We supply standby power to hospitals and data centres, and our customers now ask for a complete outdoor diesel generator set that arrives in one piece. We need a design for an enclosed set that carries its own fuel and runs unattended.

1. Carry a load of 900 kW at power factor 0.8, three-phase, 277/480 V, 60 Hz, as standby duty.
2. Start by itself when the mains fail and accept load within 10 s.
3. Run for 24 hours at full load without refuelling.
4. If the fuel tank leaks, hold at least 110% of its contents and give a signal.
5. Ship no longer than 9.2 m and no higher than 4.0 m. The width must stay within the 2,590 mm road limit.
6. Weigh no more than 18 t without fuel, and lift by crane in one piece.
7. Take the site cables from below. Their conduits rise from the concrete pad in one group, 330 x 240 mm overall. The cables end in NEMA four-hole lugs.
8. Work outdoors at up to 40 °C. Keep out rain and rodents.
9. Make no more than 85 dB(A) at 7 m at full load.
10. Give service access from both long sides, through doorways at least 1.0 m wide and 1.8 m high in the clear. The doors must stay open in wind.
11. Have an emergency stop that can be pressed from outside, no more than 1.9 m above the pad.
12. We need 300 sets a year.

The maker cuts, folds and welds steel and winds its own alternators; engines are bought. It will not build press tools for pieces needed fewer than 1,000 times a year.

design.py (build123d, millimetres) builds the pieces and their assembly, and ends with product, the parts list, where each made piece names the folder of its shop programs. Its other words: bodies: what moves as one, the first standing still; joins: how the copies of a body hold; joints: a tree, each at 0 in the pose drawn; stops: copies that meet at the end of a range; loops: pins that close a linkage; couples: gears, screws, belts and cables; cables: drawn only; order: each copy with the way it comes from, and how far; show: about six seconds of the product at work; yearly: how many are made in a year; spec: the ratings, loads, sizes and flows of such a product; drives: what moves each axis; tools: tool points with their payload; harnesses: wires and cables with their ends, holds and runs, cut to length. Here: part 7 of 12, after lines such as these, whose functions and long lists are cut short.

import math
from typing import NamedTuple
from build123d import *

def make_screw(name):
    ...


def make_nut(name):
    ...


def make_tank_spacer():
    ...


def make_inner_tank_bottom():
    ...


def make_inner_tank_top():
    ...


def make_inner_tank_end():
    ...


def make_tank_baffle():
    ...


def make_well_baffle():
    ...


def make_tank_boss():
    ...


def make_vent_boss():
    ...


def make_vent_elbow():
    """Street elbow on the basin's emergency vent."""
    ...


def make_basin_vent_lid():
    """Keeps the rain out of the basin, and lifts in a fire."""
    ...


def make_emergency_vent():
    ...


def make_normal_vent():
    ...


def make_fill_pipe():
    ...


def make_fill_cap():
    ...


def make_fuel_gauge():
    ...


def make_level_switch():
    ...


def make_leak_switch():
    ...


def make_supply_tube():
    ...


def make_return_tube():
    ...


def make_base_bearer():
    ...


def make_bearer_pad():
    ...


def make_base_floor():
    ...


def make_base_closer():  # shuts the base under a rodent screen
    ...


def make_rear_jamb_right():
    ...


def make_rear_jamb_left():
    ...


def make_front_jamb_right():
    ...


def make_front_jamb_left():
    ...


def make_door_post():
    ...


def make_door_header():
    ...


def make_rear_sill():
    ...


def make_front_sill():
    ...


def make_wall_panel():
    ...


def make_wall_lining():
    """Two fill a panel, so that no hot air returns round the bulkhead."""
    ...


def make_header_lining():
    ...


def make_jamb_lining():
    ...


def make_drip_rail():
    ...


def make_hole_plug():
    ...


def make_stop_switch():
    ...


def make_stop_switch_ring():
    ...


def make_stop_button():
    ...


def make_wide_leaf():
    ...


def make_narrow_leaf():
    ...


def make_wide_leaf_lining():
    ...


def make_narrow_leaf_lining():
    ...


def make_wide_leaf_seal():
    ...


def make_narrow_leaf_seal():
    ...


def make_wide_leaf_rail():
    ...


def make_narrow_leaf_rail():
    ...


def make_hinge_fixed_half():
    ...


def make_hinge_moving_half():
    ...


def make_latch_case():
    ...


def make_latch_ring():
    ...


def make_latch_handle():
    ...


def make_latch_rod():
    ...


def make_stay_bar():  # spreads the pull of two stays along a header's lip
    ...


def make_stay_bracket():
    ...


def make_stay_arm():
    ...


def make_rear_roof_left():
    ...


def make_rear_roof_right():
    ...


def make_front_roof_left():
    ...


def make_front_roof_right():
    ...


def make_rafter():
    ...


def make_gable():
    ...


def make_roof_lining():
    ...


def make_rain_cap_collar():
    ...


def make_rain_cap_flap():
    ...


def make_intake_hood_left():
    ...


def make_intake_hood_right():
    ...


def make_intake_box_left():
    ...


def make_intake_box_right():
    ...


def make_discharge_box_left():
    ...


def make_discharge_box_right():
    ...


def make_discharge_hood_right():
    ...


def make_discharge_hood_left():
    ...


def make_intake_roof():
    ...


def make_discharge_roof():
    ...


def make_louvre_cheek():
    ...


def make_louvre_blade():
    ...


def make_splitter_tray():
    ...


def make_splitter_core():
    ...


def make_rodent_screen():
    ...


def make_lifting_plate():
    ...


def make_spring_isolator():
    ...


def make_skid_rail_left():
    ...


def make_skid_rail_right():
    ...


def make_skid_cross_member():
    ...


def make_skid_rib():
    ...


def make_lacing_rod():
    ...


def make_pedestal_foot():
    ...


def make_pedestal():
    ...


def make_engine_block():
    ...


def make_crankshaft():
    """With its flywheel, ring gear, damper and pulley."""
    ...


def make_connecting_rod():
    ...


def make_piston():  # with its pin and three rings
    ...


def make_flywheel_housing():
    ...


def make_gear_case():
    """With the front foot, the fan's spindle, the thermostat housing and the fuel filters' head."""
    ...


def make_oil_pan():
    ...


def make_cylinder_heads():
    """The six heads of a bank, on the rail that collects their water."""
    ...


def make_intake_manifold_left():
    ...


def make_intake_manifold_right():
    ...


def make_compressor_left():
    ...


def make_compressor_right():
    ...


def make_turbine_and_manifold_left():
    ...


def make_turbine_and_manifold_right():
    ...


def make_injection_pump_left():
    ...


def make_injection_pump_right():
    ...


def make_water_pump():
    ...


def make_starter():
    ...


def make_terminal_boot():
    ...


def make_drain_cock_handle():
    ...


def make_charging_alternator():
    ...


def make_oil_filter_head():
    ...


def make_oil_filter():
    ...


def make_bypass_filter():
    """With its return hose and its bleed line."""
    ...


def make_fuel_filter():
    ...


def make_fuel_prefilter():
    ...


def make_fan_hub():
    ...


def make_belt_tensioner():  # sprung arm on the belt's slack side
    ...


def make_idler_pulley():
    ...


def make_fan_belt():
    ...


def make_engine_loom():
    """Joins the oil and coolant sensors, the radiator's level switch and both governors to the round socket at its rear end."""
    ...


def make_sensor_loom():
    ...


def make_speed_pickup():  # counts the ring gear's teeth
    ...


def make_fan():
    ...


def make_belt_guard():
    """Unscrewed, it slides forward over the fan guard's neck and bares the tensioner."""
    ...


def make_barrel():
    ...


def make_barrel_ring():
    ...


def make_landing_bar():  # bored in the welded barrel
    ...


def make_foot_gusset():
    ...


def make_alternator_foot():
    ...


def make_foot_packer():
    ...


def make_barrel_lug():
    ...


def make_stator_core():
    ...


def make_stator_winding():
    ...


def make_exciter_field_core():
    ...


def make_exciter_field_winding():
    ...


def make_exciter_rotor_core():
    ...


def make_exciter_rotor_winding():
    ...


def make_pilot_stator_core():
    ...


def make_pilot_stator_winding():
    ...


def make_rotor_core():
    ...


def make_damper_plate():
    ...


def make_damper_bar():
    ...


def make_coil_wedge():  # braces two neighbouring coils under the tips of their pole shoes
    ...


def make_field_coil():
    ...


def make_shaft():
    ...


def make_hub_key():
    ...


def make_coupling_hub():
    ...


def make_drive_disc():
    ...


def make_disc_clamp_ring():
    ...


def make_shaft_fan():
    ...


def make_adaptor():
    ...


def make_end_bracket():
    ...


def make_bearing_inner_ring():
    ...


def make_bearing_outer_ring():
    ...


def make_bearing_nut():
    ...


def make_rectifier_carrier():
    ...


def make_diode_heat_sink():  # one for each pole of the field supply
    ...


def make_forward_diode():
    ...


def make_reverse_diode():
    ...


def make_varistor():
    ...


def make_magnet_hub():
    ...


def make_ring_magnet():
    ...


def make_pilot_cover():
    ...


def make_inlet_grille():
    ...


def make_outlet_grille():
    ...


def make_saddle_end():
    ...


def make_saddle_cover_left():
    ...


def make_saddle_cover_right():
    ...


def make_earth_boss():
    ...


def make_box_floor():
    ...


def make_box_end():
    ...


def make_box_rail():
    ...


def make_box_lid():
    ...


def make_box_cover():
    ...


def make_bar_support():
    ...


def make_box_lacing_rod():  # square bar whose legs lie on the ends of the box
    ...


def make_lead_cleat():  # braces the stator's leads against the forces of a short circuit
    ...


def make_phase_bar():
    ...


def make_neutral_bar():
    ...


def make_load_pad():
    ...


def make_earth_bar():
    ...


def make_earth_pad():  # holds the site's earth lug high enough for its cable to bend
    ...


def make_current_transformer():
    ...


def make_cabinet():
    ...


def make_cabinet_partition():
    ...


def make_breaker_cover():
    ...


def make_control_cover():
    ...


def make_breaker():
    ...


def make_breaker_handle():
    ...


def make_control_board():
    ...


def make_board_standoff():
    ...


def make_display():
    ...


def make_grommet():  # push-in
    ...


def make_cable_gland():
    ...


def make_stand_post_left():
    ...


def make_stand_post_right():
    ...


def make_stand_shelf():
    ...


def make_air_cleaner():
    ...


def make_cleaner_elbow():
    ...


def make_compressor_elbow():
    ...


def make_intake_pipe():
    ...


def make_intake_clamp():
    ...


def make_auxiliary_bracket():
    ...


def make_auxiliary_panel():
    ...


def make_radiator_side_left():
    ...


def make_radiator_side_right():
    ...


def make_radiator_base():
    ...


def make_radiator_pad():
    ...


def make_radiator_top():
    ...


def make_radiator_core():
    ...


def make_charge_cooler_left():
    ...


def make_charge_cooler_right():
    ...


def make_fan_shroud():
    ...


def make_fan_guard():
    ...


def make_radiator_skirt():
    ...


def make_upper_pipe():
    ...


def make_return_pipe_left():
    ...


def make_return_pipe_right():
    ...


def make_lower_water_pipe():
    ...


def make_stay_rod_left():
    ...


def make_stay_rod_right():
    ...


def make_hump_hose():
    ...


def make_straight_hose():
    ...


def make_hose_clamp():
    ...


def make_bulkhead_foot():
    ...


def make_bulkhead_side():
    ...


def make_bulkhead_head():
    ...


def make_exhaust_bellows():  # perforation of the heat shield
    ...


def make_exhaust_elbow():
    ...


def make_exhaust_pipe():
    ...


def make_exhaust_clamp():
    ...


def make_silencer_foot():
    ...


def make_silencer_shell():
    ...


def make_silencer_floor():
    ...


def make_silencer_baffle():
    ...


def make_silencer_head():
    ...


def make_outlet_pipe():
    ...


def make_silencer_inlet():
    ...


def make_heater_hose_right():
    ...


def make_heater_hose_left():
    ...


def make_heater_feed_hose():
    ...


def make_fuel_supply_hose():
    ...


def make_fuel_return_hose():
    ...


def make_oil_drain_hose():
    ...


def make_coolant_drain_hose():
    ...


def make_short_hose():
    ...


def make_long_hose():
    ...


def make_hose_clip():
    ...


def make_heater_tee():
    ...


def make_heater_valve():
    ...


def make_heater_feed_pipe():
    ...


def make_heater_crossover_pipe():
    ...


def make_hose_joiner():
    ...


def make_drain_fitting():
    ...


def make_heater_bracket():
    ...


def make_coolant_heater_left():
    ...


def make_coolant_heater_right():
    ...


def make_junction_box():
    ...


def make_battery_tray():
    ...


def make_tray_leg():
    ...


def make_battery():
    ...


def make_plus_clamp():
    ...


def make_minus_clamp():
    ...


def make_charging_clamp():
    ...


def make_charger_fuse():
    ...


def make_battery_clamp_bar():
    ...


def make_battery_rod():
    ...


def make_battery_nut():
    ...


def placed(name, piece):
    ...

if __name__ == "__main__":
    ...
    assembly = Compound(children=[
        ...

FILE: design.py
        *placed("Base bearer", make_base_bearer()),  # Base bearer
        *placed("Bearer pad", make_bearer_pad()),  # Bearer pad
        *placed("Base floor", make_base_floor()),  # Base floor
        *placed("Base closer", make_base_closer()),  # Base closer
        *placed("Tank spacer", make_tank_spacer()),  # Tank spacer
        *placed("Inner tank bottom", make_inner_tank_bottom()),  # Inner tank bottom
        *placed("Inner tank top", make_inner_tank_top()),  # Inner tank top
        *placed("Inner tank end", make_inner_tank_end()),  # Inner tank end
        *placed("Tank baffle", make_tank_baffle()),  # Tank baffle
        *placed("Well baffle", make_well_baffle()),  # Well baffle
        *placed("Tank boss", make_tank_boss()),  # Tank boss

        *placed("Vent boss", make_vent_boss()),  # Vent boss
        *placed("Vent elbow", make_vent_elbow()),  # Vent elbow
        *placed("Basin vent lid", make_basin_vent_lid()),  # Basin vent lid
        *placed("Emergency vent", make_emergency_vent()),  # Emergency vent
        *placed("Normal vent", make_normal_vent()),  # Normal vent
        *placed("Fill pipe", make_fill_pipe()),  # Fill pipe
        *placed("Fill cap", make_fill_cap()),  # Fill cap
        *placed("Fuel gauge", make_fuel_gauge()),  # Fuel gauge
        *placed("Level switch", make_level_switch()),  # Level switch
        *placed("Leak switch", make_leak_switch()),  # Leak switch
        *placed("Supply tube", make_supply_tube()),  # Supply tube
        *placed("Return tube", make_return_tube()),  # Return tube
        *placed("Skid rail right", make_skid_rail_right()),  # Skid rail right
        *placed("Skid rail left", make_skid_rail_left()),  # Skid rail left
        *placed("Skid cross member", make_skid_cross_member()),  # Skid cross member
        *placed("Skid rib", make_skid_rib()),  # Skid rib
        *placed("Pedestal foot", make_pedestal_foot()),  # Pedestal foot
        *placed("Pedestal", make_pedestal()),  # Pedestal
        *placed("Lacing rod", make_lacing_rod()),  # Lacing rod
        *placed("Spring isolator", make_spring_isolator()),  # Spring isolator
        *placed("Engine block", make_engine_block()),  # Engine block
        *placed("Crankshaft", make_crankshaft()),  # Crankshaft
        *placed("Flywheel housing", make_flywheel_housing()),  # Flywheel housing
        *placed("Gear case", make_gear_case()),  # Gear case
        *placed("Oil pan", make_oil_pan()),  # Oil pan
        *placed("Connecting rod", make_connecting_rod()),  # Connecting rod
        *placed("Piston", make_piston()),  # Piston
        *placed("Cylinder heads", make_cylinder_heads()),  # Cylinder heads
        *placed("Water pump", make_water_pump()),  # Water pump
        *placed("Starter", make_starter()),  # Starter
        *placed("Charging alternator", make_charging_alternator()),  # Charging alternator
        *placed("Oil filter head", make_oil_filter_head()),  # Oil filter head
        *placed("Oil filter", make_oil_filter()),  # Oil filter
        *placed("Bypass filter", make_bypass_filter()),  # Bypass filter
        *placed("Fuel filter", make_fuel_filter()),  # Fuel filter
        *placed("Fuel prefilter", make_fuel_prefilter()),  # Fuel prefilter
        *placed("Fan hub", make_fan_hub()),  # Fan hub
        *placed("Belt tensioner", make_belt_tensioner()),  # Belt tensioner
        *placed("Idler pulley", make_idler_pulley()),  # Idler pulley
        *placed("Engine loom", make_engine_loom()),  # Engine loom
        *placed("Sensor loom", make_sensor_loom()),  # Sensor loom
        *placed("Terminal boot", make_terminal_boot()),  # Terminal boot
        *placed("Drain cock handle", make_drain_cock_handle()),  # Drain cock handle
        *placed("Speed pickup", make_speed_pickup()),  # Speed pickup
        *placed("Intake manifold right", make_intake_manifold_right()),  # Intake manifold right
        *placed("Intake manifold left", make_intake_manifold_left()),  # Intake manifold left
        *placed("Compressor right", make_compressor_right()),  # Compressor right
        *placed("Compressor left", make_compressor_left()),  # Compressor left
        *placed("Turbine and manifold right", make_turbine_and_manifold_right()),  # Turbine and manifold right
        *placed("Turbine and manifold left", make_turbine_and_manifold_left()),  # Turbine and manifold left
        *placed("Injection pump right", make_injection_pump_right()),  # Injection pump right
        *placed("Injection pump left", make_injection_pump_left()),  # Injection pump left
        *placed("Fan belt", make_fan_belt()),  # Fan belt
        *placed("Fan", make_fan()),  # Fan
        *placed("Belt guard", make_belt_guard()),  # Belt guard
        *placed("Barrel", make_barrel()),  # Barrel
        *placed("Barrel ring", make_barrel_ring()),  # Barrel ring
        *placed("Landing bar", make_landing_bar()),  # Landing bar
        *placed("Foot gusset", make_foot_gusset()),  # Foot gusset
        *placed("Alternator foot", make_alternator_foot()),  # Alternator foot
        *placed("Foot packer", make_foot_packer()),  # Foot packer
        *placed("Barrel lug", make_barrel_lug()),  # Barrel lug
        *placed("Stator core", make_stator_core()),  # Stator core
        *placed("Exciter field core", make_exciter_field_core()),  # Exciter field core
        *placed("Exciter rotor core", make_exciter_rotor_core()),  # Exciter rotor core
        *placed("Pilot stator core", make_pilot_stator_core()),  # Pilot stator core
        *placed("Rotor core", make_rotor_core()),  # Rotor core
        *placed("Field coil", make_field_coil()),  # Field coil
        *placed("Stator winding", make_stator_winding()),  # Stator winding
        *placed("Exciter field winding", make_exciter_field_winding()),  # Exciter field winding
        *placed("Exciter rotor winding", make_exciter_rotor_winding()),  # Exciter rotor winding
        *placed("Pilot stator winding", make_pilot_stator_winding()),  # Pilot stator winding
        *placed("Shaft", make_shaft()),  # Shaft
        *placed("Coupling hub", make_coupling_hub()),  # Coupling hub
        *placed("Magnet hub", make_magnet_hub()),  # Magnet hub
        *placed("Damper bar", make_damper_bar()),  # Damper bar
        *placed("Damper plate", make_damper_plate()),  # Damper plate
        *placed("Coil wedge", make_coil_wedge()),  # Coil wedge
        *placed("Rectifier carrier", make_rectifier_carrier()),  # Rectifier carrier
        *placed("Diode heat sink", make_diode_heat_sink()),  # Diode heat sink
        *placed("Drive disc", make_drive_disc()),  # Drive disc
        *placed("Disc clamp ring", make_disc_clamp_ring()),  # Disc clamp ring
        *placed("Adaptor", make_adaptor()),  # Adaptor
        *placed("End bracket", make_end_bracket()),  # End bracket
        *placed("Shaft fan", make_shaft_fan()),  # Shaft fan
        *placed("Pilot cover", make_pilot_cover()),  # Pilot cover
        *placed("Inlet grille", make_inlet_grille()),  # Inlet grille
        *placed("Outlet grille", make_outlet_grille()),  # Outlet grille
        *placed("Hub key", make_hub_key()),  # Hub key
        *placed("Forward diode", make_forward_diode()),  # Forward diode
        *placed("Reverse diode", make_reverse_diode()),  # Reverse diode
        *placed("Varistor", make_varistor()),  # Varistor
        *placed("Bearing nut", make_bearing_nut()),  # Bearing nut
        *placed("Ring magnet", make_ring_magnet()),  # Ring magnet
        *placed("Bearing inner ring", make_bearing_inner_ring()),  # Bearing inner ring
        *placed("Bearing outer ring", make_bearing_outer_ring()),  # Bearing outer ring
        *placed("Saddle end", make_saddle_end()),  # Saddle end
        *placed("Saddle cover right", make_saddle_cover_right()),  # Saddle cover right
        *placed("Saddle cover left", make_saddle_cover_left()),  # Saddle cover left
        *placed("Earth boss", make_earth_boss()),  # Earth boss
        *placed("Box floor", make_box_floor()),  # Box floor
        *placed("Box end", make_box_end()),  # Box end
        *placed("Box rail", make_box_rail()),  # Box rail
        *placed("Box lid", make_box_lid()),  # Box lid
        *placed("Box cover", make_box_cover()),  # Box cover
        *placed("Cabinet", make_cabinet()),  # Cabinet
        *placed("Cabinet partition", make_cabinet_partition()),  # Cabinet partition
        *placed("Breaker cover", make_breaker_cover()),  # Breaker cover
        *placed("Control cover", make_control_cover()),  # Control cover
        *placed("Bar support", make_bar_support()),  # Bar support
        *placed("Lead cleat", make_lead_cleat()),  # Lead cleat
        *placed("Box lacing rod", make_box_lacing_rod()),  # Box lacing rod
        *placed("Phase bar", make_phase_bar()),  # Phase bar
        *placed("Neutral bar", make_neutral_bar()),  # Neutral bar
        *placed("Load pad", make_load_pad()),  # Load pad
        *placed("Earth bar", make_earth_bar()),  # Earth bar
        *placed("Earth pad", make_earth_pad()),  # Earth pad
        *placed("Control board", make_control_board()),  # Control board
        *placed("Board standoff", make_board_standoff()),  # Board standoff
        *placed("Current transformer", make_current_transformer()),  # Current transformer
        *placed("Breaker", make_breaker()),  # Breaker
        *placed("Breaker handle", make_breaker_handle()),  # Breaker handle
        *placed("Display", make_display()),  # Display
        *placed("Grommet", make_grommet()),  # Grommet
        *placed("Cable gland", make_cable_gland()),  # Cable gland
        *placed("Stand post right", make_stand_post_right()),  # Stand post right
        *placed("Stand post left", make_stand_post_left()),  # Stand post left
        *placed("Stay rod right", make_stay_rod_right()),  # Stay rod right
        *placed("Stay rod left", make_stay_rod_left()),  # Stay rod left
        *placed("Stand shelf", make_stand_shelf()),  # Stand shelf
        *placed("Intake pipe", make_intake_pipe()),  # Intake pipe
        *placed("Upper pipe", make_upper_pipe()),  # Upper pipe
        *placed("Auxiliary bracket", make_auxiliary_bracket()),  # Auxiliary bracket
        *placed("Radiator side right", make_radiator_side_right()),  # Radiator side right
        *placed("Radiator side left", make_radiator_side_left()),  # Radiator side left
        *placed("Return pipe right", make_return_pipe_right()),  # Return pipe right
        *placed("Return pipe left", make_return_pipe_left()),  # Return pipe left
        *placed("Radiator base", make_radiator_base()),  # Radiator base
        *placed("Radiator pad", make_radiator_pad()),  # Radiator pad
        *placed("Radiator top", make_radiator_top()),  # Radiator top
        *placed("Lower water pipe", make_lower_water_pipe()),  # Lower water pipe
        *placed("Fan shroud", make_fan_shroud()),  # Fan shroud
        *placed("Air cleaner", make_air_cleaner()),  # Air cleaner
        *placed("Cleaner elbow", make_cleaner_elbow()),  # Cleaner elbow
        *placed("Compressor elbow", make_compressor_elbow()),  # Compressor elbow
        *placed("Intake clamp", make_intake_clamp()),  # Intake clamp
        *placed("Auxiliary panel", make_auxiliary_panel()),  # Auxiliary panel
        *placed("Radiator core", make_radiator_core()),  # Radiator core
        *placed("Charge cooler right", make_charge_cooler_right()),  # Charge cooler right
        *placed("Charge cooler left", make_charge_cooler_left()),  # Charge cooler left
        *placed("Fan guard", make_fan_guard()),  # Fan guard
        *placed("Radiator skirt", make_radiator_skirt()),  # Radiator skirt
        *placed("Hump hose", make_hump_hose()),  # Hump hose
        *placed("Straight hose", make_straight_hose()),  # Straight hose
        *placed("Hose clamp", make_hose_clamp()),  # Hose clamp
        *placed("Bulkhead foot", make_bulkhead_foot()),  # Bulkhead foot
        *placed("Bulkhead side", make_bulkhead_side()),  # Bulkhead side
        *placed("Bulkhead head", make_bulkhead_head()),  # Bulkhead head
        *placed("Exhaust pipe", make_exhaust_pipe()),  # Exhaust pipe
        *placed("Silencer foot", make_silencer_foot()),  # Silencer foot
        *placed("Silencer shell", make_silencer_shell()),  # Silencer shell
        *placed("Silencer floor", make_silencer_floor()),  # Silencer floor
        *placed("Silencer baffle", make_silencer_baffle()),  # Silencer baffle
        *placed("Silencer head", make_silencer_head()),  # Silencer head
        *placed("Outlet pipe", make_outlet_pipe()),  # Outlet pipe
        *placed("Silencer inlet", make_silencer_inlet()),  # Silencer inlet
        *placed("Battery tray", make_battery_tray()),  # Battery tray
        *placed("Tray leg", make_tray_leg()),  # Tray leg
        *placed("Charging clamp", make_charging_clamp()),  # Charging clamp
        *placed("Charger fuse", make_charger_fuse()),  # Charger fuse
        *placed("Battery clamp bar", make_battery_clamp_bar()),  # Battery clamp bar
        *placed("Heater bracket", make_heater_bracket()),  # Heater bracket
        *placed("Hose joiner", make_hose_joiner()),  # Hose joiner
        *placed("Heater feed hose", make_heater_feed_hose()),  # Heater feed hose
        *placed("Heater valve", make_heater_valve()),  # Heater valve
        *placed("Heater tee", make_heater_tee()),  # Heater tee
        *placed("Heater feed pipe", make_heater_feed_pipe()),  # Heater feed pipe
        *placed("Heater crossover pipe", make_heater_crossover_pipe()),  # Heater crossover pipe
        *placed("Short hose", make_short_hose()),  # Short hose
        *placed("Long hose", make_long_hose()),  # Long hose
        *placed("Hose clip", make_hose_clip()),  # Hose clip
        *placed("Exhaust bellows", make_exhaust_bellows()),  # Exhaust bellows
        *placed("Exhaust elbow", make_exhaust_elbow()),  # Exhaust elbow
        *placed("Exhaust clamp", make_exhaust_clamp()),  # Exhaust clamp
        *placed("Coolant heater right", make_coolant_heater_right()),  # Coolant heater right
        *placed("Coolant heater left", make_coolant_heater_left()),  # Coolant heater left
        *placed("Heater hose right", make_heater_hose_right()),  # Heater hose right
        *placed("Heater hose left", make_heater_hose_left()),  # Heater hose left
        *placed("Fuel supply hose", make_fuel_supply_hose()),  # Fuel supply hose
        *placed("Fuel return hose", make_fuel_return_hose()),  # Fuel return hose
        *placed("Oil drain hose", make_oil_drain_hose()),  # Oil drain hose
        *placed("Coolant drain hose", make_coolant_drain_hose()),  # Coolant drain hose
        *placed("Drain fitting", make_drain_fitting()),  # Drain fitting
        *placed("Junction box", make_junction_box()),  # Junction box
        *placed("Battery", make_battery()),  # Battery
        *placed("Plus clamp", make_plus_clamp()),  # Plus clamp
        *placed("Minus clamp", make_minus_clamp()),  # Minus clamp
        *placed("Battery rod", make_battery_rod()),  # Battery rod
        *placed("Battery nut", make_battery_nut()),  # Battery nut
        *placed("Rear jamb right", make_rear_jamb_right()),  # Rear jamb right
        *placed("Rear jamb left", make_rear_jamb_left()),  # Rear jamb left
        *placed("Front jamb right", make_front_jamb_right()),  # Front jamb right
        *placed("Front jamb left", make_front_jamb_left()),  # Front jamb left
        *placed("Door post", make_door_post()),  # Door post
        *placed("Door header", make_door_header()),  # Door header
        *placed("Rear sill", make_rear_sill()),  # Rear sill
        *placed("Front sill", make_front_sill()),  # Front sill
        *placed("Wall panel", make_wall_panel()),  # Wall panel
        *placed("Drip rail", make_drip_rail()),  # Drip rail
        *placed("Wide leaf", make_wide_leaf()),  # Wide leaf
        *placed("Narrow leaf", make_narrow_leaf()),  # Narrow leaf
        *placed("Wide leaf rail", make_wide_leaf_rail()),  # Wide leaf rail
        *placed("Narrow leaf rail", make_narrow_leaf_rail()),  # Narrow leaf rail
        *placed("Rear roof right", make_rear_roof_right()),  # Rear roof right
        *placed("Rear roof left", make_rear_roof_left()),  # Rear roof left
        *placed("Front roof right", make_front_roof_right()),  # Front roof right
        *placed("Front roof left", make_front_roof_left()),  # Front roof left
        *placed("Gable", make_gable()),  # Gable
        *placed("Rafter", make_rafter()),  # Rafter
        *placed("Intake roof", make_intake_roof()),  # Intake roof
        *placed("Discharge roof", make_discharge_roof()),  # Discharge roof
        *placed("Louvre cheek", make_louvre_cheek()),  # Louvre cheek
        *placed("Louvre blade", make_louvre_blade()),  # Louvre blade
        *placed("Splitter tray", make_splitter_tray()),  # Splitter tray
        *placed("Intake hood right", make_intake_hood_right()),  # Intake hood right
        *placed("Intake hood left", make_intake_hood_left()),  # Intake hood left
        *placed("Intake box right", make_intake_box_right()),  # Intake box right
        *placed("Intake box left", make_intake_box_left()),  # Intake box left
        *placed("Discharge hood right", make_discharge_hood_right()),  # Discharge hood right
        *placed("Discharge hood left", make_discharge_hood_left()),  # Discharge hood left
        *placed("Discharge box right", make_discharge_box_right()),  # Discharge box right
        *placed("Discharge box left", make_discharge_box_left()),  # Discharge box left
        *placed("Rodent screen", make_rodent_screen()),  # Rodent screen
        *placed("Lifting plate", make_lifting_plate()),  # Lifting plate
        *placed("Wall lining", make_wall_lining()),  # Wall lining
        *placed("Jamb lining", make_jamb_lining()),  # Jamb lining
        *placed("Header lining", make_header_lining()),  # Header lining
        *placed("Wide leaf lining", make_wide_leaf_lining()),  # Wide leaf lining
        *placed("Narrow leaf lining", make_narrow_leaf_lining()),  # Narrow leaf lining
        *placed("Roof lining", make_roof_lining()),  # Roof lining
        *placed("Splitter core", make_splitter_core()),  # Splitter core
        *placed("Wide leaf seal", make_wide_leaf_seal()),  # Wide leaf seal
        *placed("Narrow leaf seal", make_narrow_leaf_seal()),  # Narrow leaf seal
        *placed("Hole plug", make_hole_plug()),  # Hole plug
        *placed("Hinge fixed half", make_hinge_fixed_half()),  # Hinge fixed half
        *placed("Hinge moving half", make_hinge_moving_half()),  # Hinge moving half
        *placed("Latch case", make_latch_case()),  # Latch case
        *placed("Latch ring", make_latch_ring()),  # Latch ring
        *placed("Latch handle", make_latch_handle()),  # Latch handle
        *placed("Latch rod", make_latch_rod()),  # Latch rod
        *placed("Stay bar", make_stay_bar()),  # Stay bar
        *placed("Stay bracket", make_stay_bracket()),  # Stay bracket
        *placed("Stay arm", make_stay_arm()),  # Stay arm
        *placed("Rain cap collar", make_rain_cap_collar()),  # Rain cap collar
        *placed("Rain cap flap", make_rain_cap_flap()),  # Rain cap flap
        *placed("Stop switch", make_stop_switch()),  # Stop switch
        *placed("Stop switch ring", make_stop_switch_ring()),  # Stop switch ring
        *placed("Stop button", make_stop_button()),  # Stop button
        *placed("Base bolt", make_screw("Base bolt")),  # Base bolt
        *placed("Base bolt nut", make_nut("Base bolt")),  # Base bolt nut
        *placed("Wall bolt", make_screw("Wall bolt")),  # Wall bolt
        *placed("Sill bolt", make_screw("Sill bolt")),  # Sill bolt
        *placed("Sill bolt nut", make_nut("Sill bolt")),  # Sill bolt nut
        *placed("Seam screw", make_screw("Seam screw")),  # Seam screw
        *placed("Roof screw", make_screw("Roof screw")),  # Roof screw
        *placed("Drip screw", make_screw("Drip screw")),  # Drip screw
        *placed("Hinge screw", make_screw("Hinge screw")),  # Hinge screw
        *placed("Stay screw", make_screw("Stay screw")),  # Stay screw
        *placed("Roof lifting bolt", make_screw("Roof lifting bolt")),  # Roof lifting bolt
        *placed("Roof lifting bolt nut", make_nut("Roof lifting bolt")),  # Roof lifting bolt nut
        *placed("Module bolt", make_screw("Module bolt")),  # Module bolt
        *placed("Module screw", make_screw("Module screw")),  # Module screw
        *placed("Hood screw", make_screw("Hood screw")),  # Hood screw
        *placed("Cheek screw", make_screw("Cheek screw")),  # Cheek screw
        *placed("Splitter screw", make_screw("Splitter screw")),  # Splitter screw
        *placed("End roof screw", make_screw("End roof screw")),  # End roof screw
        *placed("Gable screw", make_screw("Gable screw")),  # Gable screw
        *placed("Isolator screw", make_screw("Isolator screw")),  # Isolator screw
        *placed("Skid screw", make_screw("Skid screw")),  # Skid screw
        *placed("Mount bolt", make_screw("Mount bolt")),  # Mount bolt
        *placed("Mount bolt nut", make_nut("Mount bolt")),  # Mount bolt nut
        *placed("Pedestal screw", make_screw("Pedestal screw")),  # Pedestal screw
        *placed("Fan screw", make_screw("Fan screw")),  # Fan screw
        *placed("Belt guard screw", make_screw("Belt guard screw")),  # Belt guard screw
        *placed("Foot bolt", make_screw("Foot bolt")),  # Foot bolt
        *placed("Foot bolt nut", make_nut("Foot bolt")),  # Foot bolt nut
        *placed("Housing screw", make_screw("Housing screw")),  # Housing screw
        *placed("Flywheel screw", make_screw("Flywheel screw")),  # Flywheel screw
        *placed("Hub screw", make_screw("Hub screw")),  # Hub screw
        *placed("Adaptor screw", make_screw("Adaptor screw")),  # Adaptor screw
        *placed("Bracket screw", make_screw("Bracket screw")),  # Bracket screw
        *placed("Shaft fan screw", make_screw("Shaft fan screw")),  # Shaft fan screw
        *placed("Exciter screw", make_screw("Exciter screw")),  # Exciter screw
        *placed("Carrier screw", make_screw("Carrier screw")),  # Carrier screw
        *placed("Varistor screw", make_screw("Varistor screw")),  # Varistor screw
        *placed("Field screw", make_screw("Field screw")),  # Field screw
        *placed("Pilot screw", make_screw("Pilot screw")),  # Pilot screw
        *placed("Pilot cover screw", make_screw("Pilot cover screw")),  # Pilot cover screw
        *placed("Grille screw", make_screw("Grille screw")),  # Grille screw
        *placed("Cover screw", make_screw("Cover screw")),  # Cover screw
        *placed("Lid screw", make_screw("Lid screw")),  # Lid screw
        *placed("Saddle screw", make_screw("Saddle screw")),  # Saddle screw
        *placed("Box bolt", make_screw("Box bolt")),  # Box bolt
        *placed("Box bolt nut", make_nut("Box bolt")),  # Box bolt nut
        *placed("Support screw", make_screw("Support screw")),  # Support screw
        *placed("Cleat screw", make_screw("Cleat screw")),  # Cleat screw
        *placed("Bar screw", make_screw("Bar screw")),  # Bar screw
        *placed("Transformer screw", make_screw("Transformer screw")),  # Transformer screw
        *placed("Lug bolt", make_screw("Lug bolt")),  # Lug bolt
        *placed("Lug bolt nut", make_nut("Lug bolt")),  # Lug bolt nut
        *placed("Bonding screw", make_screw("Bonding screw")),  # Bonding screw
        *placed("Terminal screw", make_screw("Terminal screw")),  # Terminal screw
        *placed("Breaker screw", make_screw("Breaker screw")),  # Breaker screw
        *placed("Earth screw", make_screw("Earth screw")),  # Earth screw
        *placed("Earth pad screw", make_screw("Earth pad screw")),  # Earth pad screw
        *placed("Cabinet screw", make_screw("Cabinet screw")),  # Cabinet screw
        *placed("Front screw", make_screw("Front screw")),  # Front screw
        *placed("Board screw", make_screw("Board screw")),  # Board screw
        *placed("Display screw", make_screw("Display screw")),  # Display screw
        *placed("Stand screw", make_screw("Stand screw")),  # Stand screw
        *placed("Cleaner screw", make_screw("Cleaner screw")),  # Cleaner screw
        *placed("Auxiliary bolt", make_screw("Auxiliary bolt")),  # Auxiliary bolt
        *placed("Auxiliary screw", make_screw("Auxiliary screw")),  # Auxiliary screw
        *placed("Radiator screw", make_screw("Radiator screw")),  # Radiator screw
        *placed("Core screw", make_screw("Core screw")),  # Core screw
        *placed("Cooler screw", make_screw("Cooler screw")),  # Cooler screw
        *placed("Shroud screw", make_screw("Shroud screw")),  # Shroud screw
        *placed("Guard screw", make_screw("Guard screw")),  # Guard screw
        *placed("Stay rod screw", make_screw("Stay rod screw")),  # Stay rod screw
        *placed("Stay end screw", make_screw("Stay end screw")),  # Stay end screw
        *placed("Bulkhead screw", make_screw("Bulkhead screw")),  # Bulkhead screw
        *placed("Bellows screw", make_screw("Bellows screw")),  # Bellows screw
        *placed("Silencer screw", make_screw("Silencer screw")),  # Silencer screw
        *placed("Heater bracket screw", make_screw("Heater bracket screw")),  # Heater bracket screw
        *placed("Heater screw", make_screw("Heater screw")),  # Heater screw
        *placed("Junction box screw", make_screw("Junction box screw")),  # Junction box screw
    ])


# ================================================================ pieces, joins and order of assembly

GREEN, ENGINE_GREEN, BLACK, ZINC, STAINLESS = "#10a888 paint", "#3d9c84 paint", "black paint", "zinc steel", "stainless steel"
S235, DC01 = "mild steel S235", "steel DC01"
PIECES, BODIES, JOINS, JOINTS, STOPS, LOOPS, COUPLES = {}, {"frame": ["Basin floor-1"]}, [], [], [], [], []


def made(material, finish, *names, **more):
    PIECES.update({n: {"folder": n.lower().replace(" ", "_"), "material": material, "finish": finish, **more} for n in names})


def bought(name, sold_as, finish, grams, material="steel", **more):
    PIECES[name] = {"bought": sold_as, "finish": finish, "material": material, "grams": grams, **more}


def thread(male, d, pitch, z0, z1):
    return [{"male": male, "d": d, "pitch": pitch, "from": [0, 0, z0], "to": [0, 0, z1]}]
